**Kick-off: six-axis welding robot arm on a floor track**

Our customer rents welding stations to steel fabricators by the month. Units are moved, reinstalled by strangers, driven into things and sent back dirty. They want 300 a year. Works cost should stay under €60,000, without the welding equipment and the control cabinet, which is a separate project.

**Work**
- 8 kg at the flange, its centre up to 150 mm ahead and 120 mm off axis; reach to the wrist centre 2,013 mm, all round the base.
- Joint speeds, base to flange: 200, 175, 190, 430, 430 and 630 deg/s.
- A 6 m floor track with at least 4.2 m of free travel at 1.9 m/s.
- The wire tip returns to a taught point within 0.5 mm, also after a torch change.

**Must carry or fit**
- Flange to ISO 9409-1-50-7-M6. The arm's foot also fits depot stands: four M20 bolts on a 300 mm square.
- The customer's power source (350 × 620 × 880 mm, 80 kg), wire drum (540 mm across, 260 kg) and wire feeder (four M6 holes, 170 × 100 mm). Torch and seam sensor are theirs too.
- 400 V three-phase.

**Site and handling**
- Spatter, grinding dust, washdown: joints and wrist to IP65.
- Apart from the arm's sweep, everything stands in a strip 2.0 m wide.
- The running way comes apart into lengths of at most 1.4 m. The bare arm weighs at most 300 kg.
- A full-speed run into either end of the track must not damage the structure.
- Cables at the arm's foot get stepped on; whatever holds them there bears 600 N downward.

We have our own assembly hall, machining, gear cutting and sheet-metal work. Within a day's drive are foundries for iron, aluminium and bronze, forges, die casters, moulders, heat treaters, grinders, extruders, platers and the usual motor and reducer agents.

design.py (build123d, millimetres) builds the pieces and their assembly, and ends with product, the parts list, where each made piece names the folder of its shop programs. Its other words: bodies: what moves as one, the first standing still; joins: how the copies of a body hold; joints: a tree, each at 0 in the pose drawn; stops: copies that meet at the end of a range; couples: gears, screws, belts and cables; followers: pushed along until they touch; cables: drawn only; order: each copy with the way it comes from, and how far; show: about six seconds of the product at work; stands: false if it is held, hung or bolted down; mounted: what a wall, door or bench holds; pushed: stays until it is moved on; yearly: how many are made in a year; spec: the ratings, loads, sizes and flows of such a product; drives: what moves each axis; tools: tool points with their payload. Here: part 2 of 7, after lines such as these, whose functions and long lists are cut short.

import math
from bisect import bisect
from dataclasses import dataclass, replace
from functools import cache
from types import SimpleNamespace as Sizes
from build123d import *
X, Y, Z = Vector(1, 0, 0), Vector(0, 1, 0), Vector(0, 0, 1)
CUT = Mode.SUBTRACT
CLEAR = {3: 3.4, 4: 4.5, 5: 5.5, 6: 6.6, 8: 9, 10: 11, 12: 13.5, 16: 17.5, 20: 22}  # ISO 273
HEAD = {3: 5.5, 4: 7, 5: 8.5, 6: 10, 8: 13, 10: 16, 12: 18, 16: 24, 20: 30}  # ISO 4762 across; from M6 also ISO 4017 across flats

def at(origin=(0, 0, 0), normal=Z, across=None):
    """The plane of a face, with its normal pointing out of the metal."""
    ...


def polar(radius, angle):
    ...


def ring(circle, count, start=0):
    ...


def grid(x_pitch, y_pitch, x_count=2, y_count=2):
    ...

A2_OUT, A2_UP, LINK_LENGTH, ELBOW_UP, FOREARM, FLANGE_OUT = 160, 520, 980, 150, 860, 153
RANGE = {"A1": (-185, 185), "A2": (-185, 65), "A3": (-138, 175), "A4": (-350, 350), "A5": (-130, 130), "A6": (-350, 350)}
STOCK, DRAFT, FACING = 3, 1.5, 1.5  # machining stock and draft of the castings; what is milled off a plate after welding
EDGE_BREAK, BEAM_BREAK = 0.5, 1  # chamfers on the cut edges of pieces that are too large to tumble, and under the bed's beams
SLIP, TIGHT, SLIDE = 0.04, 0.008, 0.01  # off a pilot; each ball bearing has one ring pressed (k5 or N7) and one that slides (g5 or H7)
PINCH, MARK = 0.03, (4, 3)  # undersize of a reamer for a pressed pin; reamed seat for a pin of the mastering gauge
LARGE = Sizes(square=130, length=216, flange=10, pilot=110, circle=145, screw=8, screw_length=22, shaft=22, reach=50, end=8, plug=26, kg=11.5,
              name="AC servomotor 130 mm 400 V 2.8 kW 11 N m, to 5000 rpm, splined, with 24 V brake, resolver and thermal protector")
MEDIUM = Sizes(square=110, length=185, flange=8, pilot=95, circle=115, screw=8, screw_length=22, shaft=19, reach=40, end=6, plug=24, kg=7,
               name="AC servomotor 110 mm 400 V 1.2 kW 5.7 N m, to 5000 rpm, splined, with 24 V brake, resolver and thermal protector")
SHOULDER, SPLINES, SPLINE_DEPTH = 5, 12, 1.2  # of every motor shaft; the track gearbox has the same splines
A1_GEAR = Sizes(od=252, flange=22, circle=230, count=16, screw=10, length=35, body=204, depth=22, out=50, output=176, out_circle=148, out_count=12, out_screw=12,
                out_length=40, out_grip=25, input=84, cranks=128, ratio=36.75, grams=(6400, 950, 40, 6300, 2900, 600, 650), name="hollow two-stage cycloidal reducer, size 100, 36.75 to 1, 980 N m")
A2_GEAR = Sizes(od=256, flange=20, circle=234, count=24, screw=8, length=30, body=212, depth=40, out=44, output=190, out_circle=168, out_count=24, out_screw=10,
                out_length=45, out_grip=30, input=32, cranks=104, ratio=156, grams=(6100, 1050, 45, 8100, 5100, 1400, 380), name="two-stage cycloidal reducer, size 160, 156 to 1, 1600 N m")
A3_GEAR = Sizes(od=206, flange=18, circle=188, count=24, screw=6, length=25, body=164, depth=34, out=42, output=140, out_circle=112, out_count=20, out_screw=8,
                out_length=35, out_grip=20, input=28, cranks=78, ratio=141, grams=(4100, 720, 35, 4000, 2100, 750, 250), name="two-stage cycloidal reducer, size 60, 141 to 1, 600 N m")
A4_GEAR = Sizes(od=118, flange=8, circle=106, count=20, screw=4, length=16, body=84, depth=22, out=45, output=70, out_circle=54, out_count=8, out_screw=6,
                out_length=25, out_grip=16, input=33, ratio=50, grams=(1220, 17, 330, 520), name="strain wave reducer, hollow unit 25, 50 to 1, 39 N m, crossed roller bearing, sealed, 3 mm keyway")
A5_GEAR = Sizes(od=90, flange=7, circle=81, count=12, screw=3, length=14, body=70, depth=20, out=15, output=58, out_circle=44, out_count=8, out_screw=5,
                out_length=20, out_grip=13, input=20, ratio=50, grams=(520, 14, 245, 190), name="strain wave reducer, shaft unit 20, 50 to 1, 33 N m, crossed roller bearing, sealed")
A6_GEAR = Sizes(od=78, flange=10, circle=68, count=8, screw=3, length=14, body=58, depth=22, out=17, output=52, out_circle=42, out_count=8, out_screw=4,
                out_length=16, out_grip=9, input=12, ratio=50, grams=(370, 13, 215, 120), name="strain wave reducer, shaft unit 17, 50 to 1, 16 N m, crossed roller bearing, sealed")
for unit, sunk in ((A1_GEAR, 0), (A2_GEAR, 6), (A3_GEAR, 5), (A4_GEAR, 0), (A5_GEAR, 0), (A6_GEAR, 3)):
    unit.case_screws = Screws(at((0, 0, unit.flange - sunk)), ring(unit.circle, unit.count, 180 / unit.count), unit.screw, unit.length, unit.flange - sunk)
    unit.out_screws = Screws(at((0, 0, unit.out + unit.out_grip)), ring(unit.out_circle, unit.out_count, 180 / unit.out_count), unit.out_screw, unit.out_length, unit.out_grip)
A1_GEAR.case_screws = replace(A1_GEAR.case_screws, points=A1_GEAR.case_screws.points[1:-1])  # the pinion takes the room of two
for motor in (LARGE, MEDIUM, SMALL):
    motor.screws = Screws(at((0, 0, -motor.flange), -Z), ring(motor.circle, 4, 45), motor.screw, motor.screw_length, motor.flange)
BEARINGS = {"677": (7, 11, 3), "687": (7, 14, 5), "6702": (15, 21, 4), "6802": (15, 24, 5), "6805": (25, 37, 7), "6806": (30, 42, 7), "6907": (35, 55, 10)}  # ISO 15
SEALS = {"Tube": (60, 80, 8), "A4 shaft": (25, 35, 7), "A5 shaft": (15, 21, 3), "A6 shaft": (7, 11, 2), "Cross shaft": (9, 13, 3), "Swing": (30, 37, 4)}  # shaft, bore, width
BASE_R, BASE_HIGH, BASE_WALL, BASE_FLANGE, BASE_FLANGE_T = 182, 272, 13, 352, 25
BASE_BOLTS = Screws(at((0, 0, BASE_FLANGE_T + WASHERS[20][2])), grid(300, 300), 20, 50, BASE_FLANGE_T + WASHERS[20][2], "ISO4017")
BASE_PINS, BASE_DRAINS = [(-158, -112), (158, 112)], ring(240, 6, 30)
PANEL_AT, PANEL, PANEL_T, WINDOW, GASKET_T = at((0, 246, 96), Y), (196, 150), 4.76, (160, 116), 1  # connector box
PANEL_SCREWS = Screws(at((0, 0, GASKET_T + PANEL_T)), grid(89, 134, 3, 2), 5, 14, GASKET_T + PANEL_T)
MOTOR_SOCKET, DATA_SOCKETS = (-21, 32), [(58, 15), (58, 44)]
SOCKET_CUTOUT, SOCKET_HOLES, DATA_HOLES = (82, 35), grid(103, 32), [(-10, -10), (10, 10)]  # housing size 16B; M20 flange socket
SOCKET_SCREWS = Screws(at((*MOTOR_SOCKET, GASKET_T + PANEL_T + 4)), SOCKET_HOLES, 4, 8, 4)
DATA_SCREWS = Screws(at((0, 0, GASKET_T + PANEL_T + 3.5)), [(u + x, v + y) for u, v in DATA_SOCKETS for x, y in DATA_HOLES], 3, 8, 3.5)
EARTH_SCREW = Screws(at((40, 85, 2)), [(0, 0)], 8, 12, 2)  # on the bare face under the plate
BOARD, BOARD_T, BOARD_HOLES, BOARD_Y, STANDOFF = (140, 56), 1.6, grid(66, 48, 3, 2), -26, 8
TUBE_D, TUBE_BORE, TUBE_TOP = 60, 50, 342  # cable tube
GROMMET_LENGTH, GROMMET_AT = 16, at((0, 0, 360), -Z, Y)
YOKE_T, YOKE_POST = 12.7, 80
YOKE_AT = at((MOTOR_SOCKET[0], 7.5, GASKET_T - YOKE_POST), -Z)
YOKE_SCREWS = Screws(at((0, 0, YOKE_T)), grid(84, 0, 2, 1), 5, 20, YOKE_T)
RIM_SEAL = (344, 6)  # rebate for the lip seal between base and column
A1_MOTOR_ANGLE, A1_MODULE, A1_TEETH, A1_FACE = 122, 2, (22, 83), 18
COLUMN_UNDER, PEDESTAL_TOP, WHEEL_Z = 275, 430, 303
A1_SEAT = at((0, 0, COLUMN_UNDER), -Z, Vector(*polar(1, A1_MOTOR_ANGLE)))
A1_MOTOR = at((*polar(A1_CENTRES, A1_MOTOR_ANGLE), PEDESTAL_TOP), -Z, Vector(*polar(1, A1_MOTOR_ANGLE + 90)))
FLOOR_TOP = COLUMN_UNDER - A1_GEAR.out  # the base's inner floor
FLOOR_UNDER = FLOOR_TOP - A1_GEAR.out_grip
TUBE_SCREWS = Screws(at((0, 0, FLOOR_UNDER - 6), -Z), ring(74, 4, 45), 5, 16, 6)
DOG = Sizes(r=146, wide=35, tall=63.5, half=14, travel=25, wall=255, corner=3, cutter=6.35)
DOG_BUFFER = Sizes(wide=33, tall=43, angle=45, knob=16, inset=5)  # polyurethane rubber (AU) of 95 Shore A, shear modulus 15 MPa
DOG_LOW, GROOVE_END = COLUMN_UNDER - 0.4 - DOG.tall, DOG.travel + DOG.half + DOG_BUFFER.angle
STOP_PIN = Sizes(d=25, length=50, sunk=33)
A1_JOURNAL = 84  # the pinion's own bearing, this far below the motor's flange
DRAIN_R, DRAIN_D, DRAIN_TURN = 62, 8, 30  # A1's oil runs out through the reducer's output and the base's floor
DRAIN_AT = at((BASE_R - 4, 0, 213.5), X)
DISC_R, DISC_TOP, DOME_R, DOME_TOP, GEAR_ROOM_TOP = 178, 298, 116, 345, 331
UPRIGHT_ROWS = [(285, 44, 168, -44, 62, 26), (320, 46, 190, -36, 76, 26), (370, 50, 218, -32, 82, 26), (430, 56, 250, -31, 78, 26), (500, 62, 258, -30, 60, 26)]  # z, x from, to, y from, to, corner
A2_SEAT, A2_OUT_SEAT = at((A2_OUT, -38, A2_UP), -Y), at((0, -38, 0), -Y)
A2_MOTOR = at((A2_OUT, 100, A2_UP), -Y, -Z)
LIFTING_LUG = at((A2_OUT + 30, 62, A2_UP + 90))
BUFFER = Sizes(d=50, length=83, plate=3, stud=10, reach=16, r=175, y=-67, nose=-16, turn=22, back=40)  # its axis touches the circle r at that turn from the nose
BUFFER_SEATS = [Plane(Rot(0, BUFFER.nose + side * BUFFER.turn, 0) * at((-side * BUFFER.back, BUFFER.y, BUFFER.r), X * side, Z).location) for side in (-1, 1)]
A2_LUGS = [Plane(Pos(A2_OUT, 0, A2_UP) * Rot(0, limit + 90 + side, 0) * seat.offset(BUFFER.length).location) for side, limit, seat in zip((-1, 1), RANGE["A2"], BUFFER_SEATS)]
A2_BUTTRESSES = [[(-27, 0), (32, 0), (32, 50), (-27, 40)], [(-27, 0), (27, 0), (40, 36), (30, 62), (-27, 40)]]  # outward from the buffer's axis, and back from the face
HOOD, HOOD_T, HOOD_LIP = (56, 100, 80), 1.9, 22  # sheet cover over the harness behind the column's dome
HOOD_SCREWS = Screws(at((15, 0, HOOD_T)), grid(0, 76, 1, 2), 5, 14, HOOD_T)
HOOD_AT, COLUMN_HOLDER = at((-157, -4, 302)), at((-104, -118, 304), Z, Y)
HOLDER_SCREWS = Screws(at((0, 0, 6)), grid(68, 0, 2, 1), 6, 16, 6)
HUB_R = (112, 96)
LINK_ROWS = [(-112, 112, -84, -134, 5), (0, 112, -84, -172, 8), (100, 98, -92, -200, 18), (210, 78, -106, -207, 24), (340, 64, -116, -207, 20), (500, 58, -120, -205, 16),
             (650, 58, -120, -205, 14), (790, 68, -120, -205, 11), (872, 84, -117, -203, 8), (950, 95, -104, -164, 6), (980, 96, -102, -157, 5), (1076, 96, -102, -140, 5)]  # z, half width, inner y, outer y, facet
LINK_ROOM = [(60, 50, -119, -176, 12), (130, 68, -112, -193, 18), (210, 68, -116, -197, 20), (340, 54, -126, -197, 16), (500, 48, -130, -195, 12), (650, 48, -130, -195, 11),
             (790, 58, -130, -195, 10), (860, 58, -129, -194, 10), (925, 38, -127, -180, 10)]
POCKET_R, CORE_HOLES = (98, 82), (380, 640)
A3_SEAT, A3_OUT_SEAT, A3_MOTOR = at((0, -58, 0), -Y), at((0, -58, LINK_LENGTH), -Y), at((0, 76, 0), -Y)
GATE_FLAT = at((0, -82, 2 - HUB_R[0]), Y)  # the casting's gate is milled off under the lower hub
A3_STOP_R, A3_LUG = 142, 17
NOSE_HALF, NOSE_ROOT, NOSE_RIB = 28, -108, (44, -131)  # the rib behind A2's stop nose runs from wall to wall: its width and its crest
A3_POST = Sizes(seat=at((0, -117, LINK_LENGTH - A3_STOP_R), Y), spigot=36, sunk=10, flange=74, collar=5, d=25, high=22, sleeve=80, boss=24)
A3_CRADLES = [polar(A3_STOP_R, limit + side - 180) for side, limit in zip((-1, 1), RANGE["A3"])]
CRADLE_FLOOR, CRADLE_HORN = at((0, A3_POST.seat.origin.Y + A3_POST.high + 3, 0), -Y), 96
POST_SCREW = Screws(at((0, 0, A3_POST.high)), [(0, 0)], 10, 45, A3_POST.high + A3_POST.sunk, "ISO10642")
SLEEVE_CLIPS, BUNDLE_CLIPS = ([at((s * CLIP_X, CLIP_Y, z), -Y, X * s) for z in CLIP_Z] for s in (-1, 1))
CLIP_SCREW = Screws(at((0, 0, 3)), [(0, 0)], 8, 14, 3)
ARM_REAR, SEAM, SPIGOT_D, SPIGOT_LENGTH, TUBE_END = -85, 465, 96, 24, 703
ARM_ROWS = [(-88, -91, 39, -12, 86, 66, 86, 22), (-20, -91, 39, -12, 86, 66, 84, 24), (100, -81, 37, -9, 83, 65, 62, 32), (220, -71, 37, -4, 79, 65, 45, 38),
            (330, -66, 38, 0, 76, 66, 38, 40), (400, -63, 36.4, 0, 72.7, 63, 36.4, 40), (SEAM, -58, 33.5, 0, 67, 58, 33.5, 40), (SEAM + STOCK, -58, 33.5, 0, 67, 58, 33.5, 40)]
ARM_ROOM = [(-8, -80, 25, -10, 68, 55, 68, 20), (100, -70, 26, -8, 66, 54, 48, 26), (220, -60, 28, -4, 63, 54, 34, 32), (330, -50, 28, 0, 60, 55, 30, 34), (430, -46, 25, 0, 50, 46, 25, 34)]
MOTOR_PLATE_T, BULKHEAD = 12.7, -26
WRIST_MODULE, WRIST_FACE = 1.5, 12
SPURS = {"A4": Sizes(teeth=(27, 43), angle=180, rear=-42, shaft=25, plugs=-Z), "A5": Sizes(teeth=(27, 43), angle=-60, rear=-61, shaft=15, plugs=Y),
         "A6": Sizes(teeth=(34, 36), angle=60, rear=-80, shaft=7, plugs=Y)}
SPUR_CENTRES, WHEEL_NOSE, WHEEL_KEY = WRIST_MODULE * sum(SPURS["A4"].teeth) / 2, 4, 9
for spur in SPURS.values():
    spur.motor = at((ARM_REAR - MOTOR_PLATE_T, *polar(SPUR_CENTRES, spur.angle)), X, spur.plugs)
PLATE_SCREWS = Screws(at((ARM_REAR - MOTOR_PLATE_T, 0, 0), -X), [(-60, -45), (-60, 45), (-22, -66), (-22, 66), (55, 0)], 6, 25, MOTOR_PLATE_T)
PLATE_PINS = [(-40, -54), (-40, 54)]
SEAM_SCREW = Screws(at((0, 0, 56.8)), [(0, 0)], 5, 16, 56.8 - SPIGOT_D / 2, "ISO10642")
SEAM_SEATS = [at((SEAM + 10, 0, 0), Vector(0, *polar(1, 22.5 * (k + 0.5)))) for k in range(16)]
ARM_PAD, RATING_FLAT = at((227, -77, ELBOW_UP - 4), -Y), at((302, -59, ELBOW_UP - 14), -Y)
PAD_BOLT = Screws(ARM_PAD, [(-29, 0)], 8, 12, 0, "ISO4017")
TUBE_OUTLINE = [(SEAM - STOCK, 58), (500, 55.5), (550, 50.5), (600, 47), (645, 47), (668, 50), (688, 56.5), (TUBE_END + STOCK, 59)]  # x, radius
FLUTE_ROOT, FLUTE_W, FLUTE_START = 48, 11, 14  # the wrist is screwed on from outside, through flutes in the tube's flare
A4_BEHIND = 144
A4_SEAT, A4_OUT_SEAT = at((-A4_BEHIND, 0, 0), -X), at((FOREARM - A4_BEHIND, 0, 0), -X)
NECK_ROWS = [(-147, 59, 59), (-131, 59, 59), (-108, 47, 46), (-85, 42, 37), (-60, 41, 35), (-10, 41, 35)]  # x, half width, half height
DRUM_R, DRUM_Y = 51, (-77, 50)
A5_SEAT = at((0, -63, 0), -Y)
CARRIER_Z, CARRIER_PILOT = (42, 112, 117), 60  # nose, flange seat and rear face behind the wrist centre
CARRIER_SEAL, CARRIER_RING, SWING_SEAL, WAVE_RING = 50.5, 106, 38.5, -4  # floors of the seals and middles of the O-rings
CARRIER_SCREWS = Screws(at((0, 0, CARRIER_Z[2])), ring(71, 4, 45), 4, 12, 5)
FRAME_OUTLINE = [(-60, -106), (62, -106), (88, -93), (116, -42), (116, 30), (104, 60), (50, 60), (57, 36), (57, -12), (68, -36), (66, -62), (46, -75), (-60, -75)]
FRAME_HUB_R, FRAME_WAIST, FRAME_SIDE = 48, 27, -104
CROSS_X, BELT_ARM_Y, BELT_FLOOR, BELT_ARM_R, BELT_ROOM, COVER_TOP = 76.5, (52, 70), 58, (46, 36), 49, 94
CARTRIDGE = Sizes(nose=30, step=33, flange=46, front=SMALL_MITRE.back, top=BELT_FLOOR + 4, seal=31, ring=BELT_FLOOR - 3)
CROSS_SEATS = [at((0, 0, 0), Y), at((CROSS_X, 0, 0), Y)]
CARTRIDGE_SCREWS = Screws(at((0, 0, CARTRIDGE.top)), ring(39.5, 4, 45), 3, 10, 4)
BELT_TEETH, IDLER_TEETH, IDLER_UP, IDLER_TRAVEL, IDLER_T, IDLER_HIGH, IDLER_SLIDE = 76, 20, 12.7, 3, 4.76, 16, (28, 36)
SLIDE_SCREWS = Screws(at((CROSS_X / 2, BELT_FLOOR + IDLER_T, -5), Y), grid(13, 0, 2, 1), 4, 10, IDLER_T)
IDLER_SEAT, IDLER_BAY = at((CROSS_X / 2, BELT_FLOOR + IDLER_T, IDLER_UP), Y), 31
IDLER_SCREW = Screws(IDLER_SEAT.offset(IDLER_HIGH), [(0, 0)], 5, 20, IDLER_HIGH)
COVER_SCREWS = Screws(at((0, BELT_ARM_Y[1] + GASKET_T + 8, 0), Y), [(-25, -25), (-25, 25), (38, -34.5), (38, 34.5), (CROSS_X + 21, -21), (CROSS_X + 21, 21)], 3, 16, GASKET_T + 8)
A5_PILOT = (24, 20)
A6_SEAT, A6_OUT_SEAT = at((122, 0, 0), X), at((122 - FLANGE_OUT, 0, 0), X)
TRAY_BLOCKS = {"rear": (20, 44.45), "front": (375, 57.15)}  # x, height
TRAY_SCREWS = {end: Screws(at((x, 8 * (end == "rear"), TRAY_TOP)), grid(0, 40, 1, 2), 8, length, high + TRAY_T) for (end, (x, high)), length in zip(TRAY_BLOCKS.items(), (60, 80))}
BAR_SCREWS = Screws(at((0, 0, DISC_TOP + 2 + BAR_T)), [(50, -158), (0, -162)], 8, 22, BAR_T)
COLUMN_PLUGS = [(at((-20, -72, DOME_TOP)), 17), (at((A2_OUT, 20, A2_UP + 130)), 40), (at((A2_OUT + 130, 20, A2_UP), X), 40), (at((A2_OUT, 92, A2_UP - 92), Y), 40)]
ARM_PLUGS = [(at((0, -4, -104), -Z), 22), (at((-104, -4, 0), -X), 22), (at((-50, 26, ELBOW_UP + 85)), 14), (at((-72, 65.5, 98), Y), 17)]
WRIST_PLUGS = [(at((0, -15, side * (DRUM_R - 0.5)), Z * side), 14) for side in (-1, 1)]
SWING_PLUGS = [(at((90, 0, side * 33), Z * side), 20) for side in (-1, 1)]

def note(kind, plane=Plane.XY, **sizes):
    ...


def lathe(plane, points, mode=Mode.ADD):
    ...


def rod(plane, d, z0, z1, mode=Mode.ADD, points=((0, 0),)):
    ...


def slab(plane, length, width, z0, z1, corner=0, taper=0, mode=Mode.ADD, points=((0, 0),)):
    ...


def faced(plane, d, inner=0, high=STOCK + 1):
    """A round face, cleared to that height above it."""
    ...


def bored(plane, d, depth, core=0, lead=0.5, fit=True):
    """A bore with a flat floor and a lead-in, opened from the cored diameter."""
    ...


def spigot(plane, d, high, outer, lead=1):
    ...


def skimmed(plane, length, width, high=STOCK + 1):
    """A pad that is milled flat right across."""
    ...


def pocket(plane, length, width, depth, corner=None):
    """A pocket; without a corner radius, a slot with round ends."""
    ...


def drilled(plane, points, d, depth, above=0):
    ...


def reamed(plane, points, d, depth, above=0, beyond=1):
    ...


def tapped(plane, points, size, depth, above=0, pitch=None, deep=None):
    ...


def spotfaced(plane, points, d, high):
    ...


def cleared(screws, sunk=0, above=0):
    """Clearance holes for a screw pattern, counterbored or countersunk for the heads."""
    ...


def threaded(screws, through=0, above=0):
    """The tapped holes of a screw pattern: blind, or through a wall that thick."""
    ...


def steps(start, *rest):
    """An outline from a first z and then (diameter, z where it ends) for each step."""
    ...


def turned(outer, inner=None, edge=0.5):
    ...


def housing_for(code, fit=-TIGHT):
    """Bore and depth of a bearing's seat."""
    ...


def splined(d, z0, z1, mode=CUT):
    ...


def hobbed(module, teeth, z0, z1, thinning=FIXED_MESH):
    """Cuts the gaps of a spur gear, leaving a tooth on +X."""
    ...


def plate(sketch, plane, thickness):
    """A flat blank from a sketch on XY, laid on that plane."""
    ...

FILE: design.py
def eased(part, *ways, size=EDGE_BREAK):
    """Chamfers the faces that stand out furthest each of these ways: round their outlines, and round the openings that a hand goes through."""
    rims = []
    for way in ways:
        for face in part.faces().filter_by(at(normal=way)).group_by(Axis((0, 0, 0), way))[-1]:
            openings = [wire for wire in face.inner_wires() if wire.length > 120]
            note("edge", at(face.center(), way), outline=face.outer_wire(), openings=openings, size=size)
            rims += [edge for wire in (face.outer_wire(), *openings) for edge in wire.edges()]
    chamfer(rims, size)


def pierced(points, d):
    with Locations(*points):
        Circle(d / 2, mode=CUT)


def rounded(corners):
    """A closed outline through (point, reach): each corner is blended over that reach, or left as a parting ridge at 0."""
    spans = []
    for k, (p, reach) in enumerate(corners):
        a, b = ((q - p) * min(reach / (q - p).length, 0.49 if other else 0.97) for q, other in (corners[k - 1], corners[(k + 1) % len(corners)]))
        weight = math.sin(math.radians(a.get_angle(b) / 2)) if reach else 0
        pull = 1 - 4 / 3 * weight / (1 + weight)
        spans.append((p + a, p + a * pull, p + b * pull, p + b))
    edges = []
    for (_, reach), span, after in zip(corners, spans, spans[1:] + spans[:1]):
        edges += [Edge.make_bezier(*span)] if reach else []
        edges.append(Edge.make_line(span[3], after[0]))
    return Wire(edges)


def between(rows, s):
    """The row at s, on curves that pass through the given rows and never overshoot them."""
    rates = [[(v - u) / (b[0] - a[0]) for u, v in zip(a, b)] for a, b in zip(rows, rows[1:])]
    slopes = [rates[0], *([2 * p * q / (p + q) if p * q > 0 else 0 for p, q in zip(a, b)] for a, b in zip(rates, rates[1:])), rates[-1]]
    k = min(max(bisect([r[0] for r in rows], s) - 1, 0), len(rows) - 2)
    h = rows[k + 1][0] - rows[k][0]
    t = (s - rows[k][0]) / h
    return [(1 + 2 * t) * (1 - t) ** 2 * a + t * (1 - t) ** 2 * h * p + t * t * (3 - 2 * t) * b + t * t * (t - 1) * h * q for a, b, p, q in zip(rows[k], rows[k + 1], slopes[k], slopes[k + 1])]


def spread(start, end, count):
    return [start + (end - start) * k / (count - 1) for k in range(count)]


def lofted(section, rows, count=14, stations=None):
    return Solid.make_loft([section(*between(rows, s)) for s in stations or spread(rows[0][0], rows[-1][0], count)])


def lobe(r0, r1, distance):
    """The outline round two circles, the second that far along X."""
    angle = math.degrees(math.acos((r0 - r1) / distance))
    (x0, y0), (x1, y1) = polar(r0, angle), polar(r1, angle)
    return Face(Wire([Edge.make_three_point_arc((x0, y0), (-r0, 0), (x0, -y0)), Edge.make_line((x0, -y0), (distance + x1, -y1)),
                      Edge.make_three_point_arc((distance + x1, -y1), (distance + r1, 0), (distance + x1, y1)), Edge.make_line((distance + x1, y1), (x0, y0))]))


def marked(*planes):
    """Seats for the mastering gauge: its pins enter the two at a joint when the arm is upright with its forearm level and its wrist straight."""
    for plane in planes:
        reamed(plane, [(0, 0)], *MARK, above=2, beyond=0.5)


def oil_holes(plugs, size=10):
    for plane, wall in plugs:
        tapped(plane, [(0, 0)], size, wall - 1 if wall < 20 else 13, above=5, pitch=1, deep=wall + 1)


def arc_band(wide, end, corner=DOG.cutter):
    """A piece of the ring along which the A1 dog runs, to that angle each side of +Y."""
    inner, outer = ([polar(DOG.r + side * wide / 2, 90 + a) for a in (-end, 0, end)] for side in (-1, 1))
    band = Face(Wire([Edge.make_three_point_arc(*outer), Edge.make_line(outer[2], inner[2]), Edge.make_three_point_arc(*inner[::-1]), Edge.make_line(inner[0], outer[0])]))
    return band.fillet_2d(corner, band.vertices())


def arc_groove(plane, wide, end, depth):
    note("arc", plane, r=DOG.r, wide=wide, end=end, depth=depth, corner=DOG.cutter)
    extrude(plane.location * arc_band(wide, end), depth, -plane.z_dir, mode=CUT)


# ================================================================ castings of the arm
@cache
def base_body():
    with BuildPart() as body:
        lathe(Plane.XY, [(0, -STOCK), (2 * BASE_R, -STOCK), (2 * BASE_R - 10, BASE_HIGH + STOCK), (0, BASE_HIGH + STOCK)])
        with BuildPart():  # connector box
            slab(at((0, 180, 0)), PANEL[0] + 26, 2 * (PANEL_AT.origin.Y + 7 - 180), -STOCK, 182, 10, DRAFT)
            fillet(edges().group_by(Axis.Z)[-1], 4)
        fillet(body.edges(Select.NEW).filter_by(lambda edge: edge.center().Z > 0), 6)
        slab(PANEL_AT, 240, 220, STOCK, 20, mode=CUT)
        with BuildPart():
            slab(Plane.XY, BASE_FLANGE, BASE_FLANGE, -STOCK, BASE_FLANGE_T, 26, DRAFT)
            fillet(edges().group_by(Axis.Z)[-1], 3)
    return body.part


@cache
def base_room():
    inside = 2 * (BASE_R - BASE_WALL)
    with BuildPart() as room:
        lathe(Plane.XY, [(0, -STOCK - 1), (inside, -STOCK - 1), (inside - 8, FLOOR_UNDER - 22), (inside - 40, FLOOR_UNDER + 2), (200, FLOOR_UNDER + 2), (180, FLOOR_UNDER - STOCK),
                         (TUBE_D - 8, FLOOR_UNDER - STOCK), (TUBE_D - 8, FLOOR_TOP + STOCK), (inside - 10, FLOOR_TOP + STOCK), (inside - 4, FLOOR_TOP + 8),
                         (inside - 2, BASE_HIGH + STOCK + 1), (0, BASE_HIGH + STOCK + 1)])
        slab(PANEL_AT, *WINDOW, -120, 10, 12)
        slab(at((0, 180, 0)), PANEL[0] - 10, 90, -STOCK - 1, 22, 12)
        for side in (-1, 1):  # abutments at the ends of the dog's groove
            slab(at(across=Vector(*polar(1, 90 + side * (GROOVE_END + 6)))), 44, 44, FLOOR_TOP, DOG.wall, 6, DRAFT, CUT, [(DOG.r + 5, 0)])
        extrude(Pos(0, 0, DOG_LOW + STOCK) * arc_band(DOG.wide - 2 * STOCK, GROOVE_END - 1), DOG.wall - DOG_LOW, Z)
        extrude(Pos(0, 0, DOG_LOW - BASE_WALL) * arc_band(DOG.wide + 8, GROOVE_END + 3), BASE_WALL, Z, mode=CUT)  # the groove's floor
    return room.part


def make_base():
    with BuildPart() as base:
        add(base_body())
        add(base_room(), mode=CUT)
        drilled(at((0, 0, FLOOR_TOP + STOCK)), BASE_DRAINS, 6.6, 32)
        skimmed(at((0, 35, 0), -Z), 2 * BASE_R + 10, 444)
        drilled(at(normal=-Z), BASE_BOLTS.points, CLEAR[BASE_BOLTS.size], BASE_FLANGE_T + 1)
        reamed(at(normal=-Z), [(x, -y) for x, y in BASE_PINS], 12.03, 16)
        faced(at((0, 0, FLOOR_UNDER), -Z), 196, TUBE_D - 8)
        faced(at((0, 0, BASE_HIGH)), 2 * BASE_R, 2 * (BASE_R - BASE_WALL) - 14)
        bored(at((0, 0, FLOOR_TOP + STOCK)), A1_GEAR.output, STOCK, TUBE_D - 8)
        bored(at((0, 0, FLOOR_TOP)), TUBE_D, A1_GEAR.out_grip + 1, TUBE_D - 8)
        drilled(at((0, 0, FLOOR_TOP)), A1_GEAR.out_screws.points, CLEAR[A1_GEAR.out_screw], A1_GEAR.out_grip + 1)
        tapped(at((0, 0, FLOOR_UNDER), -Z), TUBE_SCREWS.points, TUBE_SCREWS.size, 12)
        bored(at((0, 0, BASE_HIGH)), *RIM_SEAL, 2 * (BASE_R - BASE_WALL) - 14)
        arc_groove(at((0, 0, DOG.wall + 1)), DOG.wide + 0.4, GROOVE_END, DOG.wall + 1 - DOG_LOW)
        drilled(at((0, 0, FLOOR_TOP)), [(DRAIN_R, 0)], DRAIN_D, FLOOR_TOP - DRAIN_AT.origin.Z)
        spotfaced(at((0, 0, FLOOR_TOP - 1.6)), [(DRAIN_R, 0)], 14, 1.6)
        tapped(DRAIN_AT, [(0, 0)], 16, 15, above=1, pitch=1.5, deep=DRAIN_AT.origin.X - DRAIN_R)
        skimmed(PANEL_AT, PANEL[0] + 30, 196)
        threaded(PANEL_SCREWS.on(PANEL_AT))
        threaded(EARTH_SCREW.on(PANEL_AT))
        pocket(at((-50, PANEL_AT.origin.Y - 10, 0), -Z, Y), 44, 8, 3)  # lets out what drips through A1
        marked(at((BASE_R - 5, 0, BASE_HIGH - 10), X))
    return base.part


def upright_section(z, x0, x1, y0, y1, corner):
    return rounded([(Vector(x, y, z), corner) for x, y in ((x0, y0), (x1, y0), (x1, y1), (x0, y1))])


def side_view(plane, x, z):
    """A point of that plane as it is seen along Y."""
    point = plane.from_local_coords((x, 0, z))
    return point.X, point.Z


def barrel(seat, r, straight, end_r, length):
    """A reducer's housing: a drum behind its seat that curves in toward the motor."""
    with BuildPart() as drum:
        with BuildSketch(Plane.XZ):
            with BuildLine():
                side = Polyline((end_r, -length), (0, -length), (0, STOCK), (r, STOCK), (r, -straight))
                TangentArc(side @ 1, side @ 0, tangent=(0, -1))
            make_face()
        revolve(axis=Axis.Z)
    return seat.location * Rot(0, 0, 200) * drum.part


@cache
def column_body():
    low = COLUMN_UNDER - STOCK
    with BuildPart() as body:
        add(barrel(A2_SEAT, 130, 66, 100, 130))
        add(lofted(upright_section, UPRIGHT_ROWS, 8))
        fillet(body.edges(Select.NEW), 6)
        with BuildPart():  # turntable with the dome over the A1 wheel
            lathe(Plane.XY, [(0, low), (2 * DISC_R + 2, low), (2 * DISC_R, DISC_TOP), (2 * DOME_R + 6, DISC_TOP), (2 * DOME_R - 6, DOME_TOP), (0, DOME_TOP)])
            fillet(edges().filter_by(GeomType.CIRCLE).group_by(Axis.Z)[-1], 22)
            fillet(edges().filter_by(GeomType.CIRCLE).filter_by_position(Axis.Z, DISC_TOP - 0.1, DISC_TOP + 0.1), 5)
        with BuildPart():  # pedestal of the A1 motor
            for z, side, corner in ((PEDESTAL_TOP - low - 8, 138, 50), (70, 122, 44), (34, 124, 30), (20, 134, 24), (-STOCK, 134, 24)):
                with BuildSketch(A1_MOTOR.offset(z)):
                    RectangleRounded(side, side, corner)
            loft(ruled=True)
        slab(A2_MOTOR, LARGE.square + 6, LARGE.square + 6, -STOCK, 14, 14)
        with BuildSketch(Plane.XZ.offset(BUFFER.d / 2 - BUFFER.y)):
            for face, buttress in zip(A2_LUGS, A2_BUTTRESSES):
                Polygon(*(side_view(face, u, back) for u, back in buttress), align=None)
            fillet(vertices(), 3)
        extrude(amount=1.5 * BUFFER.d, dir=Y)
        slab(LIFTING_LUG, 70, 26, 0, 46, 10, 4)
        lathe(Plane.XY, [(0, DOME_TOP - 1), (94, DOME_TOP - 1), (70, GROMMET_AT.origin.Z), (0, GROMMET_AT.origin.Z)])
        slab(HOOD_AT, HOOD[0] + 10, HOOD[1] + 6, low - HOOD_AT.origin.Z, 0, 10, DRAFT, points=[(4, 0)])
        slab(COLUMN_HOLDER, 96, 64, low - COLUMN_HOLDER.origin.Z, 0, 28, DRAFT)
        slab(at((25, -158, 0)), 84, 32, low, DISC_TOP + 2, 14, DRAFT)
    return body.part


@cache
def column_room():
    with BuildPart() as room:
        lathe(Plane.XY, [(0, COLUMN_UNDER - STOCK - 1), (A1_GEAR.body - 6, COLUMN_UNDER - STOCK - 1), (A1_GEAR.body - 6, 296), (186, 302), (184, GEAR_ROOM_TOP - 6), (172, GEAR_ROOM_TOP),
                         (TUBE_D + 6, GEAR_ROOM_TOP), (TUBE_D + 6, TUBE_TOP + 2), (0, TUBE_TOP + 2)])
        lathe(GROMMET_AT, [(0, -2), (TUBE_BORE + 6, -2), (TUBE_BORE - 2 * STOCK, 4), (TUBE_BORE - 2 * STOCK, GROMMET_LENGTH + 1), (0, GROMMET_LENGTH + 1)])
        lathe(A1_MOTOR, [(0, -STOCK - 1), (96, -STOCK - 1), (92, 58), (60, A1_JOURNAL - 5), (49, A1_JOURNAL + 1), (49, 101), (56, 105), (56, 142), (0, 142)])
        lathe(A2_SEAT, [(0, STOCK + 1), (A2_GEAR.body - 6, STOCK + 1), (A2_GEAR.body - 6, -70), (190, -96), (156, -114), (LARGE.pilot - 8, -114), (LARGE.pilot - 8, -142), (0, -142)])
        with BuildSketch(Plane.XZ.offset(12)):  # pocket in the back of the upright
            Polygon((70, 348), (104, 348), (112, 322), (165, 322), (208, 402), (120, 400), (74, 430), align=None)
            fillet(vertices(), 9)
        extrude(amount=-112)
    return room.part


def motor_seat(seat, motor, core, across, wall=0, through=False):
    """Face, pilot and threads for a motor. Through a wall, the pilot is bored from the reducer's side, in line with its seat."""
    out = at(seat.origin, -seat.z_dir, seat.x_dir)
    faced(out, across, core)
    if wall:
        bored(out, motor.pilot + 0.4, 0.6, core, lead=0.4, fit=False)
        bored(seat.offset(wall), motor.pilot, wall, core, lead=0)
    else:
        bored(out, motor.pilot, 6, core)
    threaded(motor.screws.on(seat), wall * through)


def reducer_seat(seat, unit, across, high=STOCK + 1, past=1):
    """Face, pilot and threads for a reducer's case."""
    faced(seat, across, unit.body - 6, high)
    bored(seat, unit.body, unit.depth + past, unit.body - 16, lead=0.8)
    threaded(unit.case_screws.on(seat))


COLUMN_FITTINGS = [HOOD_SCREWS.on(HOOD_AT), HOLDER_SCREWS.on(COLUMN_HOLDER), BAR_SCREWS]


def make_column():
    with BuildPart() as column:
        add(column_body())
        add(column_room(), mode=CUT)
        reducer_seat(A1_SEAT, A1_GEAR, 440)
        bored(at((0, 0, GEAR_ROOM_TOP), -Z), 80, 9, TUBE_D + 6)  # DIN 3760 seal 60 x 80
        bored(GROMMET_AT.offset(GROMMET_LENGTH), TUBE_BORE, GROMMET_LENGTH, TUBE_BORE - 2 * STOCK, lead=0, fit=False)
        reamed(at((DOG.r, 0, COLUMN_UNDER), -Z), [(0, 0)], STOP_PIN.d - PINCH, STOP_PIN.sunk)
        reducer_seat(A2_SEAT, A2_GEAR, 268, 42)
        motor_seat(A2_MOTOR, LARGE, LARGE.pilot - 8, 190, 24)
        motor_seat(A1_MOTOR, LARGE, 94, 171)
        bored(at(A1_MOTOR.offset(A1_JOURNAL - 4).origin), BEARINGS["6907"][1] + SLIDE, BEARINGS["6907"][2] + 4.2, 49, lead=0)
        bored(at(A1_MOTOR.offset(A1_JOURNAL + BEARINGS["6907"][2]).origin), 51, 12, 49, lead=0, fit=False)
        tapped(LIFTING_LUG.offset(46), [(0, 0)], 12, 20)  # for an eye bolt
        for screws in COLUMN_FITTINGS:
            threaded(screws, screws.joint.origin.Z - COLUMN_UNDER)
        oil_holes(COLUMN_PLUGS)
        marked(at((0, DISC_R + 0.5, COLUMN_UNDER + 10), Y), at((A2_OUT - 130, -25, A2_UP), -X))
    return column.part


def link_section(z, half, inner, outer, facet):
    beyond = max(-z / HUB_R[0], (z - LINK_LENGTH) / HUB_R[1], 0)
    narrow = math.sqrt(1 - beyond ** 2)
    half, lean = half * narrow, half * narrow * math.tan(math.radians(DRAFT))
    side = [(half, inner - lean, 7), (half, outer + lean + facet, 6), (half - facet * narrow, outer + lean, 6)]
    return rounded([(Vector(x, y, z), reach) for x, y, reach in [(0, inner, 0), *side, (0, outer, 0), *((-x, y, reach) for x, y, reach in side[::-1])]])


LINK_HUBS = [(A2_OUT_SEAT, A2_GEAR, HUB_R[0] - 6, POCKET_R[0]), (A3_OUT_SEAT, A3_GEAR, HUB_R[1] - 10, POCKET_R[1])]


@cache
def link_body():
    round_end = [math.cos(math.radians(a)) for a in (6, 14, 24, 36, 49, 62, 76)]
    stations = [*(-HUB_R[0] * c for c in round_end), *spread(0, LINK_LENGTH, 33), *(LINK_LENGTH + HUB_R[1] * c for c in round_end[::-1])]
    with BuildPart() as body:
        add(lofted(link_section, LINK_ROWS, stations=stations))
        for seat, unit, r, _ in LINK_HUBS:
            rod(seat, 2 * r, unit.out - 3 - STOCK, unit.out + 16)
        for side in (X, -X):  # flats on the hubs for the vise jaws
            for z, r in zip((0, LINK_LENGTH), HUB_R):
                slab(at((0, -130, z), side), 110, 70, r - 2, r + 2, mode=CUT)
        with BuildPart():  # nose of the A2 stop
            with BuildSketch(Plane.XZ.offset(-NOSE_ROOT)):
                Polygon(*(side_view(seat, side * u, 0) for seat, side in zip(BUFFER_SEATS, (1, -1)) for u in (NOSE_HALF, -NOSE_HALF)), align=None)
                fillet(vertices(), 3)
            extrude(amount=BUFFER.y + BUFFER.d / 2 - NOSE_ROOT, dir=Y)
        lathe(A3_POST.seat, [(0, STOCK), (A3_POST.flange + 2, STOCK), (A3_POST.flange + 16, -26), (0, -26)])
        for seat in SLEEVE_CLIPS + BUNDLE_CLIPS:
            lathe(seat, [(0, 0), (20, 0), (30, -14), (0, -14)])
    return body.part


@cache
def link_room():
    with BuildPart() as room:
        add(lofted(link_section, LINK_ROOM, 20))
        for seat, unit, _, r in LINK_HUBS:
            floor = unit.out + unit.out_grip + STOCK
            lathe(seat, [(0, floor), (2 * r - 6, floor), (2 * r - 1, floor + 3), (2 * r + 3, floor + 110), (0, floor + 110)])
            rod(seat, unit.out_circle - 44, unit.out - 8, floor + 1)
        rod(at(normal=Y), 40, -140, -105, points=[(0, -z) for z in CORE_HOLES])
        slab(at((0, 0, BUFFER.r), Y), 2 * HUB_R[0], *NOSE_RIB, NOSE_ROOT, mode=CUT)
        rod(A3_POST.seat, A3_POST.spigot + 8, 0, -A3_POST.boss, CUT)
    return room.part


def make_link_arm():
    with BuildPart() as link:
        add(link_body())
        add(link_room(), mode=CUT)
        for seat, unit, r, pocket_r in LINK_HUBS:
            hub = at(seat.offset(unit.out - 3).origin, Y)
            faced(hub, 2 * r + 4, unit.out_circle - 44)
            bored(hub, unit.output, 3, unit.out_circle - 44)
            drilled(hub.offset(-3), unit.out_screws.points, CLEAR[unit.out_screw], unit.out_grip + 1)
            faced(unit.out_screws.on(seat).seat, 2 * pocket_r - 7, unit.out_circle - 44)
        note("flank", GATE_FLAT, length=60, depth=56)
        slab(GATE_FLAT, 60, 10, -56, 0, mode=CUT, points=[(0, 5)])
        for seat in BUFFER_SEATS:
            tapped(seat, [(0, 0)], BUFFER.stud, BUFFER.reach + 3)
        faced(A3_POST.seat, A3_POST.flange + 6)
        bored(A3_POST.seat, A3_POST.spigot, A3_POST.sunk)
        threaded(POST_SCREW.on(A3_POST.seat), A3_POST.boss - A3_POST.sunk)
        for seat in SLEEVE_CLIPS + BUNDLE_CLIPS:
            threaded(CLIP_SCREW.on(seat), 18)
        marked(at((2 - HUB_R[0], -105, 0), -X), at((2 - HUB_R[1], -120, LINK_LENGTH), -X))
    return link.part


def arm_section(x, near, near_z, crown, crown_z, far, far_z, corner):
    lean = math.tan(math.radians(DRAFT))
    top = [(near + lean * near_z / 2, near_z), (crown, crown_z), (far - lean * far_z / 2, far_z)]
    corners = [(near - lean * near_z / 2, 0, 0), *((y, z, corner) for y, z in top), (far + lean * far_z / 2, 0, 0), *((y, -z, corner) for y, z in top[::-1])]
    return rounded([(Vector(x, y, z), reach) for y, z, reach in corners])


ELBOW = at((0, 0, ELBOW_UP))
ARM_CLIP, ARM_HOLDER = at((60, 76, ELBOW_UP), Y, -Z), at((225, -22, 70), -Z)


@cache
def elbow_body():
    with BuildPart() as body:
        add(ELBOW.location * lofted(arm_section, ARM_ROWS))
        rod(at(ELBOW.origin, X), SPIGOT_D + 2 * STOCK, SEAM, SEAM + SPIGOT_LENGTH + STOCK)
        add(barrel(A3_SEAT, 104, 70, 86, 120))
        slab(A3_MOTOR, MEDIUM.square + 6, MEDIUM.square + 6, -STOCK, 18, 14)
        with BuildPart():  # web from the barrel to the tube
            with BuildSketch(Plane.XZ):
                Polygon((40, -50), (96, -16), (150, 62), (270, 100), (270, 120), (40, 120), align=None)
            extrude(amount=30, both=True)
            fillet(edges(), 8)
        with BuildPart():  # A3 stop lug
            slab(at((-19, 0, 0), -Y), 74, 52, 10, 110, 14, points=[polar(A3_STOP_R, A3_LUG)])
            fillet(edges().group_by(Axis.Y)[0], 6)
            with BuildPart(mode=CUT):  # cradles for the buffer, and a blunt end on the horn beside the upper one
                rod(CRADLE_FLOOR, A3_POST.sleeve, 0, A3_POST.high, points=A3_CRADLES)
                slab(CRADLE_FLOOR, 2 * CRADLE_HORN, A3_STOP_R, 0, A3_POST.high)
                fillet(edges().group_by(Axis.Y)[-1], 3)
        for end, (_, high) in TRAY_BLOCKS.items():
            seat = TRAY_SCREWS[end].joint
            slab(seat, 46, 76, -36, STOCK, 10, 6)
        slab(ARM_PAD, 84, 24, -17, 0, 8, 4)  # pad for accessories
        slab(RATING_FLAT, 50, 64, 0, 20, 8, mode=CUT)
        rod(A3_SEAT, A3_GEAR.od + 11, STOCK, 54, CUT)  # room for the reducer's flange
        lathe(ARM_CLIP, [(0, 0), (22, 0), (32, -16), (0, -16)])
        slab(ARM_HOLDER, 86, 28, -36, 0, 10)
    return body.part

@cache
def elbow_room():
    axis = at(ELBOW.origin, X)
    with BuildPart() as room:
        rod(axis, 76, ARM_REAR - STOCK - 1, BULKHEAD + 8)
        for spur in SPURS.values():
            rod(axis, WRIST_MODULE * spur.teeth[0] + 14, ARM_REAR - STOCK - 1, BULKHEAD + 8, points=[polar(SPUR_CENTRES, spur.angle)])
        rod(axis, 52, BULKHEAD - STOCK, BULKHEAD + 9, CUT)
        rod(axis, 31, ARM_REAR, 0)
        add(Pos(0, 0, ELBOW_UP + 5) * lofted(arm_section, ARM_ROOM, 10))
        rod(axis, SPIGOT_D - 22, 420, SEAM + SPIGOT_LENGTH + STOCK + 1)
        slab(ARM_PAD, 84, 32, -32, -16, 14, 30)  # the pad is cored out from behind
        with BuildPart():  # oil room of A3, flat under the tube
            lathe(A3_SEAT, [(0, STOCK + 1), (A3_GEAR.body - 6, STOCK + 1), (A3_GEAR.body - 6, -33), (172, -44), (172, -80), (136, -108), (MEDIUM.pilot - 8, -108), (MEDIUM.pilot - 8, -138), (0, -138)])
            slab(A3_SEAT, 120, 20, -108, -33, mode=CUT, points=[(0, 82)])
    return room.part


def make_elbow_housing():
    rear, nose = at((ARM_REAR, 0, ELBOW_UP), -X), at((SEAM + SPIGOT_LENGTH, 0, ELBOW_UP), X)
    with BuildPart() as housing:
        add(elbow_body())
        add(elbow_room(), mode=CUT)
        reducer_seat(A3_SEAT, A3_GEAR, A3_GEAR.od + 8)
        motor_seat(A3_MOTOR, MEDIUM, MEDIUM.pilot - 8, 156, 26, through=True)  # these screws go in with thread sealant
        skimmed(rear, 200, 176, 23)
        threaded(PLATE_SCREWS.on(ELBOW))
        reamed(rear, PLATE_PINS, 6 - PINCH, 10)
        faced(rear.offset(ARM_REAR - BULKHEAD), 56, 31)
        bored(rear.offset(ARM_REAR - BULKHEAD), *housing_for("6805"), 31)
        bored(rear.offset(ARM_REAR - BULKHEAD - BEARINGS["6805"][2]), SEALS["A4 shaft"][1], SEALS["A4 shaft"][2] + 0.5, 31, lead=0)
        faced(nose, SPIGOT_D + 16, SPIGOT_D - 24)
        spigot(nose, SPIGOT_D - SLIP, SPIGOT_LENGTH, 130)
        for screws in TRAY_SCREWS.values():
            skimmed(screws.joint, 50, 80)
            threaded(screws, 26)
        for seat in SEAM_SEATS:
            threaded(SEAM_SCREW.on(seat).on(ELBOW), 11, above=0.5)
        tapped(ARM_PAD, [(2, 0), (28, 0)], 6, 8)
        threaded(PAD_BOLT)
        drilled(RATING_FLAT, [(x, y + 6) for x, y in grid(38, 40)], 2.5, 2.5)
        threaded(CLIP_SCREW.on(ARM_CLIP))
        threaded(HOLDER_SCREWS.on(ARM_HOLDER))
        oil_holes(ARM_PLUGS)
        marked(at((-104, -40, 0), -X))
    return housing.part


TUBE_FLOOR = A4_OUT_SEAT.origin.X - A4_GEAR.out


@cache
def forearm_body():
    with BuildPart() as body:
        with BuildSketch():
            with BuildLine():
                side = Spline(*TUBE_OUTLINE, tangents=((1, -0.05), (1, 0)))
                Polyline(side @ 1, (TUBE_OUTLINE[-1][0], 0), (TUBE_OUTLINE[0][0], 0), side @ 0)
            make_face()
        revolve(axis=Axis.X)
        for y, z in ring(2, A4_GEAR.count, FLUTE_START):
            slab(at(normal=X, across=Vector(0, y, z)), 30, FLUTE_W, 630, TUBE_END + STOCK + 1, 5, mode=CUT, points=[(FLUTE_ROOT + 15, 0)])
    return body.part


@cache
def forearm_room():
    wall = TUBE_FLOOR - A4_GEAR.out_grip - 2
    with BuildPart() as room:
        lathe(at(normal=X), [(0, SEAM - STOCK - 1), (SPIGOT_D - 6, SEAM - STOCK - 1), (SPIGOT_D - 6, 520), (78, 600), (78, wall), (40, wall), (40, TUBE_FLOOR + 3),
                             (A4_GEAR.body + 3, TUBE_FLOOR + 3), (A4_GEAR.body + 4, TUBE_END + STOCK + 1), (0, TUBE_END + STOCK + 1)])
    return room.part


def make_forearm_tube():
    screws = A4_GEAR.out_screws.on(A4_OUT_SEAT)
    with BuildPart() as tube:
        add(forearm_body())
        add(forearm_room(), mode=CUT)
        faced(at((SEAM, 0, 0), -X), 124, SPIGOT_D - 10)
        bored(at((SEAM, 0, 0), -X), SPIGOT_D, SPIGOT_LENGTH + 2, SPIGOT_D - 6)
        spotfaced(screws.seat, screws.points, 20, 3)
        faced(at((TUBE_END, 0, 0), X), 128, A4_GEAR.body)
        bored(at((TUBE_FLOOR + 3, 0, 0), X), A4_GEAR.output, 3, 40)
        drilled(at((TUBE_FLOOR, 0, 0), X), screws.points, CLEAR[screws.size], screws.grip + 1)
        for seat in SEAM_SEATS:
            cleared(SEAM_SCREW.on(seat), above=1)
        marked(at((616, 0, 46.5)))
    return tube.part


def neck_section(x, wide, high):
    return Wire([Edge.make_spline([(x, polar(wide, a)[0], polar(high, a)[1]) for a in range(0, 360, 15)], periodic=True, parameters=list(range(25)))])


@cache
def wrist_body():
    with BuildPart() as body:
        rod(at(normal=Y), 2 * DRUM_R, DRUM_Y[0] - STOCK, DRUM_Y[1] + STOCK)
        add(lofted(neck_section, NECK_ROWS, 16))
        fillet(body.edges(Select.NEW), 7)
    return body.part


@cache
def wrist_room():
    with BuildPart() as room:
        lathe(at(normal=Y), [(0, DRUM_Y[0] - STOCK - 1), (86, DRUM_Y[0] - STOCK - 1), (86, -66), (64, -66), (64, -42), (82, -36), (82, 30), (70, 36), (32, 36), (32, DRUM_Y[1] + STOCK + 1), (0, DRUM_Y[1] + STOCK + 1)])
        lathe(at(normal=-X), [(0, 0), (56, 0), (56, CARRIER_Z[1] + 2), (A4_GEAR.body - 6, CARRIER_Z[1] + 2), (A4_GEAR.body - 6, A4_BEHIND + STOCK + 1), (0, A4_BEHIND + STOCK + 1)])
    return room.part


def make_wrist_body():
    with BuildPart() as wrist:
        add(wrist_body())
        add(wrist_room(), mode=CUT)
        faced(A4_SEAT, 126, A4_GEAR.body - 6)
        bored(A4_SEAT, A4_GEAR.body, A4_BEHIND - CARRIER_Z[1], 56)
        bored(at((-CARRIER_Z[1], 0, 0), -X), CARRIER_PILOT, 12, 56)
        threaded(A4_GEAR.case_screws.on(A4_SEAT))
        threaded(CARRIER_SCREWS.on(at(normal=-X)))
        faced(at((0, DRUM_Y[0], 0), -Y), 2 * DRUM_R + 8, 72)
        bored(at((0, DRUM_Y[0], 0), -Y), A5_GEAR.od + 2, A5_SEAT.origin.Y - DRUM_Y[0], 64, fit=False)
        bored(A5_SEAT, A5_GEAR.body, A5_GEAR.depth + 4, 64)
        threaded(A5_GEAR.case_screws.on(A5_SEAT))
        side = at((0, DRUM_Y[1], 0), Y)
        faced(side, 2 * DRUM_R + 8, 32)
        bored(side, *housing_for("6806"), 32)
        bored(side.offset(-7), SEALS["Swing"][1], DRUM_Y[1] - 7 - SWING_SEAL, 32, lead=0)
        bored(at((0, SWING_SEAL, 0), Y), 34, 4, 32, lead=0, fit=False)
        oil_holes(WRIST_PLUGS, 8)
        marked(at((6 - A4_BEHIND, 0, NECK_ROWS[0][2])), at((0, DRUM_Y[1] - 6, DRUM_R)))
    return wrist.part


BELT_SIDE, IDLER_BAY_AT = at((0, BELT_ARM_Y[1], 0), Y), at((CROSS_X / 2, BELT_ARM_Y[1], IDLER_UP), Y)


@cache
def frame_body():
    with BuildPart() as body:
        with BuildSketch():
            Polygon(*FRAME_OUTLINE, align=None)
            fillet(vertices().filter_by(lambda v: v.X > 0 and v.Y < 50), 16)
        extrude(amount=60, both=True, taper=DRAFT)
        with BuildSketch(Plane.XZ):
            add(lobe(FRAME_HUB_R, FRAME_WAIST, 100))
        extrude(amount=120, both=True, mode=Mode.INTERSECT)
        fillet(body.edges(Select.NEW).filter_by(lambda edge: edge.center().Y < 59), 7)
        add(BELT_SIDE.location * Pos(0, 0, STOCK) * Solid.extrude(lobe(*BELT_ARM_R, CROSS_X), Z * (BELT_ARM_Y[0] - BELT_ARM_Y[1] - STOCK)))
        lathe(at(normal=X), [(0, 70), (52, 70), (76, 96), (76, A6_SEAT.origin.X + STOCK), (0, A6_SEAT.origin.X + STOCK)])
        lathe(CROSS_SEATS[1], [(0, 10), (38, 10), (44, 36), (48, BELT_ARM_Y[0] + 1), (0, BELT_ARM_Y[0] + 1)])
        for limit in RANGE["A5"]:  # room for the neck at both ends of the swing
            with BuildSketch(Plane(Rot(0, -limit, 0) * at((-20, 0, 0), -X).location)):
                Ellipse(48, 38.5)
            extrude(amount=90, mode=CUT)
    return body.part


def make_swing_frame():
    hub, hub_screws = at((0, FRAME_SIDE, 0), -Y), A5_GEAR.out_screws.on(A5_SEAT)
    with BuildPart() as frame:
        add(frame_body())
        skimmed(at((33, BELT_ARM_Y[1], 0), Y), 170, 100)
        pocket(at((CROSS_X / 2, BELT_ARM_Y[1], 0), Y), CROSS_X + BELT_ROOM, BELT_ROOM, BELT_ARM_Y[1] - BELT_FLOOR)
        bored(IDLER_BAY_AT, IDLER_BAY, BELT_ARM_Y[1] - BELT_FLOOR, lead=0, fit=False)
        for seat in CROSS_SEATS:
            bored(seat.offset(BELT_FLOOR), CARTRIDGE.step, 9, lead=0.3)
            threaded(CARTRIDGE_SCREWS.on(seat))
        bored(CROSS_SEATS[1].offset(BELT_FLOOR - 9), 31, BELT_FLOOR - 4, lead=0, fit=False)
        pocket(at((0, hub_screws.joint.origin.Y + 11, FRAME_HUB_R + 1)), 120, 22, 2 * FRAME_HUB_R + 2, 10)
        faced(hub, 74)
        bored(hub, 58, hub_screws.seat.origin.Y - FRAME_SIDE, fit=False)
        bored(hub_screws.seat, A5_PILOT[0], hub_screws.grip + 4)
        cleared(hub_screws)
        faced(A6_SEAT, 84)
        bored(A6_SEAT, A6_GEAR.body, A6_GEAR.depth + 0.5)
        bored(A6_SEAT.offset(-A6_GEAR.depth - 0.5), 32, 22, lead=0, fit=False)
        threaded(A6_GEAR.case_screws.on(A6_SEAT))
        threaded(COVER_SCREWS)
        threaded(SLIDE_SCREWS, BELT_FLOOR - BELT_ARM_Y[0])
        oil_holes(SWING_PLUGS, 8)
        marked(at((0, sum(BELT_ARM_Y) / 2, BELT_ARM_R[0])), at((A6_SEAT.origin.X - 6, 0, 38)))
    return frame.part


COVER_FACE = BELT_SIDE.offset(GASKET_T)


@cache
def cover_body():
    high = COVER_TOP - COVER_FACE.origin.Y
    with BuildPart() as body:
        with BuildSketch(COVER_FACE.offset(-2)):
            add(lobe(*BELT_ARM_R, CROSS_X))
        extrude(amount=high + 2, taper=4)
        fillet(body.edges().group_by(Axis.Y)[-1], 13)
    return body.part


@cache
def cover_room():
    with BuildPart() as room:
        with BuildSketch(COVER_FACE.offset(-STOCK)):
            add(lobe(BELT_ROOM / 2 + 4, BELT_ROOM / 2, CROSS_X))
        extrude(amount=COVER_TOP - COVER_FACE.origin.Y + STOCK - 6, taper=5)
        fillet(room.edges().group_by(Axis.Y)[-1], 6)
        lathe(IDLER_BAY_AT, [(0, GASKET_T - STOCK), (IDLER_BAY + 2, GASKET_T - STOCK), (IDLER_BAY, 10), (IDLER_BAY - 8, 14), (0, 14)])
    return room.part


def make_belt_cover():
    with BuildPart() as cover:
        add(cover_body())
        add(cover_room(), mode=CUT)
        skimmed(at((33, COVER_FACE.origin.Y, 0), -Y), 170, 100, 3)
        cleared(COVER_SCREWS, 16)
    return cover.part


# ================================================================ turned and cut pieces of the arm
def make_connector_plate():
    with BuildPart() as panel:
        with BuildSketch(mode=Mode.PRIVATE) as blank:
            RectangleRounded(*PANEL, 6)
            pierced(DATA_SOCKETS, 20)
            with Locations(MOTOR_SOCKET):
                RectangleRounded(*SOCKET_CUTOUT, 2, mode=CUT)
        plate(blank.sketch, at((0, 0, GASKET_T)), PANEL_T)
        cleared(PANEL_SCREWS)
        threaded(SOCKET_SCREWS, PANEL_T)
        tapped(DATA_SCREWS.joint, DATA_SCREWS.points + [(x, y + BOARD_Y) for x, y in BOARD_HOLES], DATA_SCREWS.size, PANEL_T + 1.5)
        tapped(at((YOKE_AT.origin.X, YOKE_AT.origin.Y, GASKET_T + PANEL_T)), YOKE_SCREWS.points, YOKE_SCREWS.size, PANEL_T + 2)
    return panel.part


def make_harness_yoke():
    with BuildPart() as yoke:
        with BuildSketch(mode=Mode.PRIVATE) as blank:
            Circle(TUBE_BORE / 2 + 10)
            SlotCenterPoint((0, 0), YOKE_SCREWS.points[1], 18)
            fillet(vertices().filter_by(lambda corner: abs(corner.X) < YOKE_SCREWS.points[1][0] - 1), 4)
            Circle(TUBE_BORE / 2, mode=CUT)
        plate(blank.sketch, Plane.XY, YOKE_T)
        cleared(YOKE_SCREWS)
    return yoke.part


def make_harness_hood():
    """A channel that is open toward the dome, with a lip at one end; the driver reaches its screws through the top."""
    wide, long, high = HOOD
    with BuildPart() as hood:
        with BuildSketch(at((wide / 2, 0, high / 2), -Y)):
            for inset, mode in ((0, Mode.ADD), (HOOD_T, CUT)):
                RectangleRounded(2 * (wide - inset), high - 2 * inset, 2 * HOOD_T - inset, mode=mode)
            Rectangle(wide, high, align=(Align.MIN, Align.CENTER), mode=CUT)
        extrude(amount=long / 2, both=True)
        with BuildSketch(at((wide / 2, -long / 2, high - HOOD_LIP), X)):
            for inset, mode in ((0, Mode.ADD), (HOOD_T, CUT)):
                with Locations((HOOD_T, 0)):
                    RectangleRounded(6 * HOOD_T - 2 * inset, 2 * (HOOD_LIP - inset), 2 * HOOD_T - inset, mode=mode)
            Rectangle(2 * HOOD_T, HOOD_LIP, align=(Align.MAX, Align.MIN), mode=Mode.INTERSECT)
        extrude(amount=3 * HOOD_T - wide)
        rod(HOOD_SCREWS.joint, CLEAR[HOOD_SCREWS.size], 0, HOOD_T, CUT, HOOD_SCREWS.points)
        rod(HOOD_SCREWS.joint, HEAD[HOOD_SCREWS.size] + 2, high - HOOD_T, high, CUT, HOOD_SCREWS.points)
    return hood.part


def make_connector_gasket():
    with BuildPart() as gasket:
        with BuildSketch(mode=Mode.PRIVATE) as blank:
            RectangleRounded(*PANEL, 6)
            RectangleRounded(*WINDOW, 12, mode=CUT)
            pierced(PANEL_SCREWS.points, CLEAR[PANEL_SCREWS.size])
        plate(blank.sketch, Plane.XY, GASKET_T)
    return gasket.part


def make_resolver_board():
    with BuildPart() as board:
        slab(Plane.XY, *BOARD, 0, BOARD_T)
        rod(Plane.XY, 3.2, 0, BOARD_T, CUT, BOARD_HOLES)
    return board.part


def make_cable_tube():
    low = TUBE_SCREWS.seat.origin.Z
    with BuildPart() as tube:
        turned(steps(low, (86, FLOOR_UNDER), (TUBE_D - SLIP, TUBE_TOP)), [(TUBE_BORE + 5, low), (TUBE_BORE, low + 4), (TUBE_BORE, TUBE_TOP - 4), (TUBE_BORE + 4, TUBE_TOP)], 1)
        cleared(TUBE_SCREWS)
    return tube.part


def make_stop_dog():
    """The knob of a buffer goes into a keyhole in each end from below."""
    outline, keyholes = arc_band(DOG.wide, DOG.half, DOG.corner), [(Rot(0, 0, side * DOG.half) * Pos(side * DOG_BUFFER.inset, DOG.r)).position for side in (-1, 1)]
    with BuildPart() as dog:
        note("outline", outline=outline)
        extrude(outline, DOG.tall, Z)
        drilled(at(normal=-Z), [(p.X, -p.Y) for p in keyholes], DOG_BUFFER.knob, DOG_BUFFER.tall + 0.3)
    return dog.part


def make_dog_buffer():
    """Its face on the dog is the YZ plane."""
    b = DOG_BUFFER
    with BuildPart() as buffer:
        with BuildSketch():
            add(Rot(0, 0, b.angle / 2) * arc_band(b.wide, b.angle / 2))
            with Locations((b.inset, DOG.r)):
                Circle(b.knob / 2 + 0.1)
        extrude(amount=b.tall / 2, both=True)
    return buffer.part


def make_elbow_stop_post():
    post = A3_POST
    with BuildPart() as piece:
        turned(steps(0.5 - post.sunk, (post.spigot - SLIP, 0), (post.flange, post.collar), (post.d - SLIP, post.high)))
        cleared(POST_SCREW)
    return piece.part


def make_idler_slide():
    with BuildPart() as slide:
        with BuildSketch(mode=Mode.PRIVATE) as blank:
            with Locations((0, -7.5)):
                RectangleRounded(*IDLER_SLIDE, 2)
            with Locations(*SLIDE_SCREWS.points):
                SlotCenterToCenter(2 * IDLER_TRAVEL, 4.8, rotation=90, mode=CUT)
        plate(blank.sketch, SLIDE_SCREWS.joint, IDLER_T)
        threaded(IDLER_SCREW, IDLER_T)
    return slide.part


def tip(module, teeth):
    return module * (teeth + 2)


def pinion(motor, module, teeth, start, face, hub=None):
    """A motor's pinion: its hub stands on the shaft's shoulder, its teeth begin at start."""
    with BuildPart() as gear:
        turned(steps(SHOULDER, *hub or [(motor.shaft + 12, start)], (tip(module, teeth), start + face)), steps(SHOULDER, (motor.shaft - 2 * SPLINE_DEPTH - 0.1, start + face)))
        splined(motor.shaft, SHOULDER, start + face)
        hobbed(module, teeth, start, start + face)
    return gear.part


A1_PINION_END = PEDESTAL_TOP - WHEEL_Z + 1


def make_a1_pinion():
    (bore, _, width), start = BEARINGS["6907"], A1_PINION_END - A1_FACE - 2
    return pinion(LARGE, A1_MODULE, A1_TEETH[0], start, A1_FACE + 2, [(bore - 1, A1_JOURNAL - 1), (bore + TIGHT, A1_JOURNAL + width), (38.8, start)])
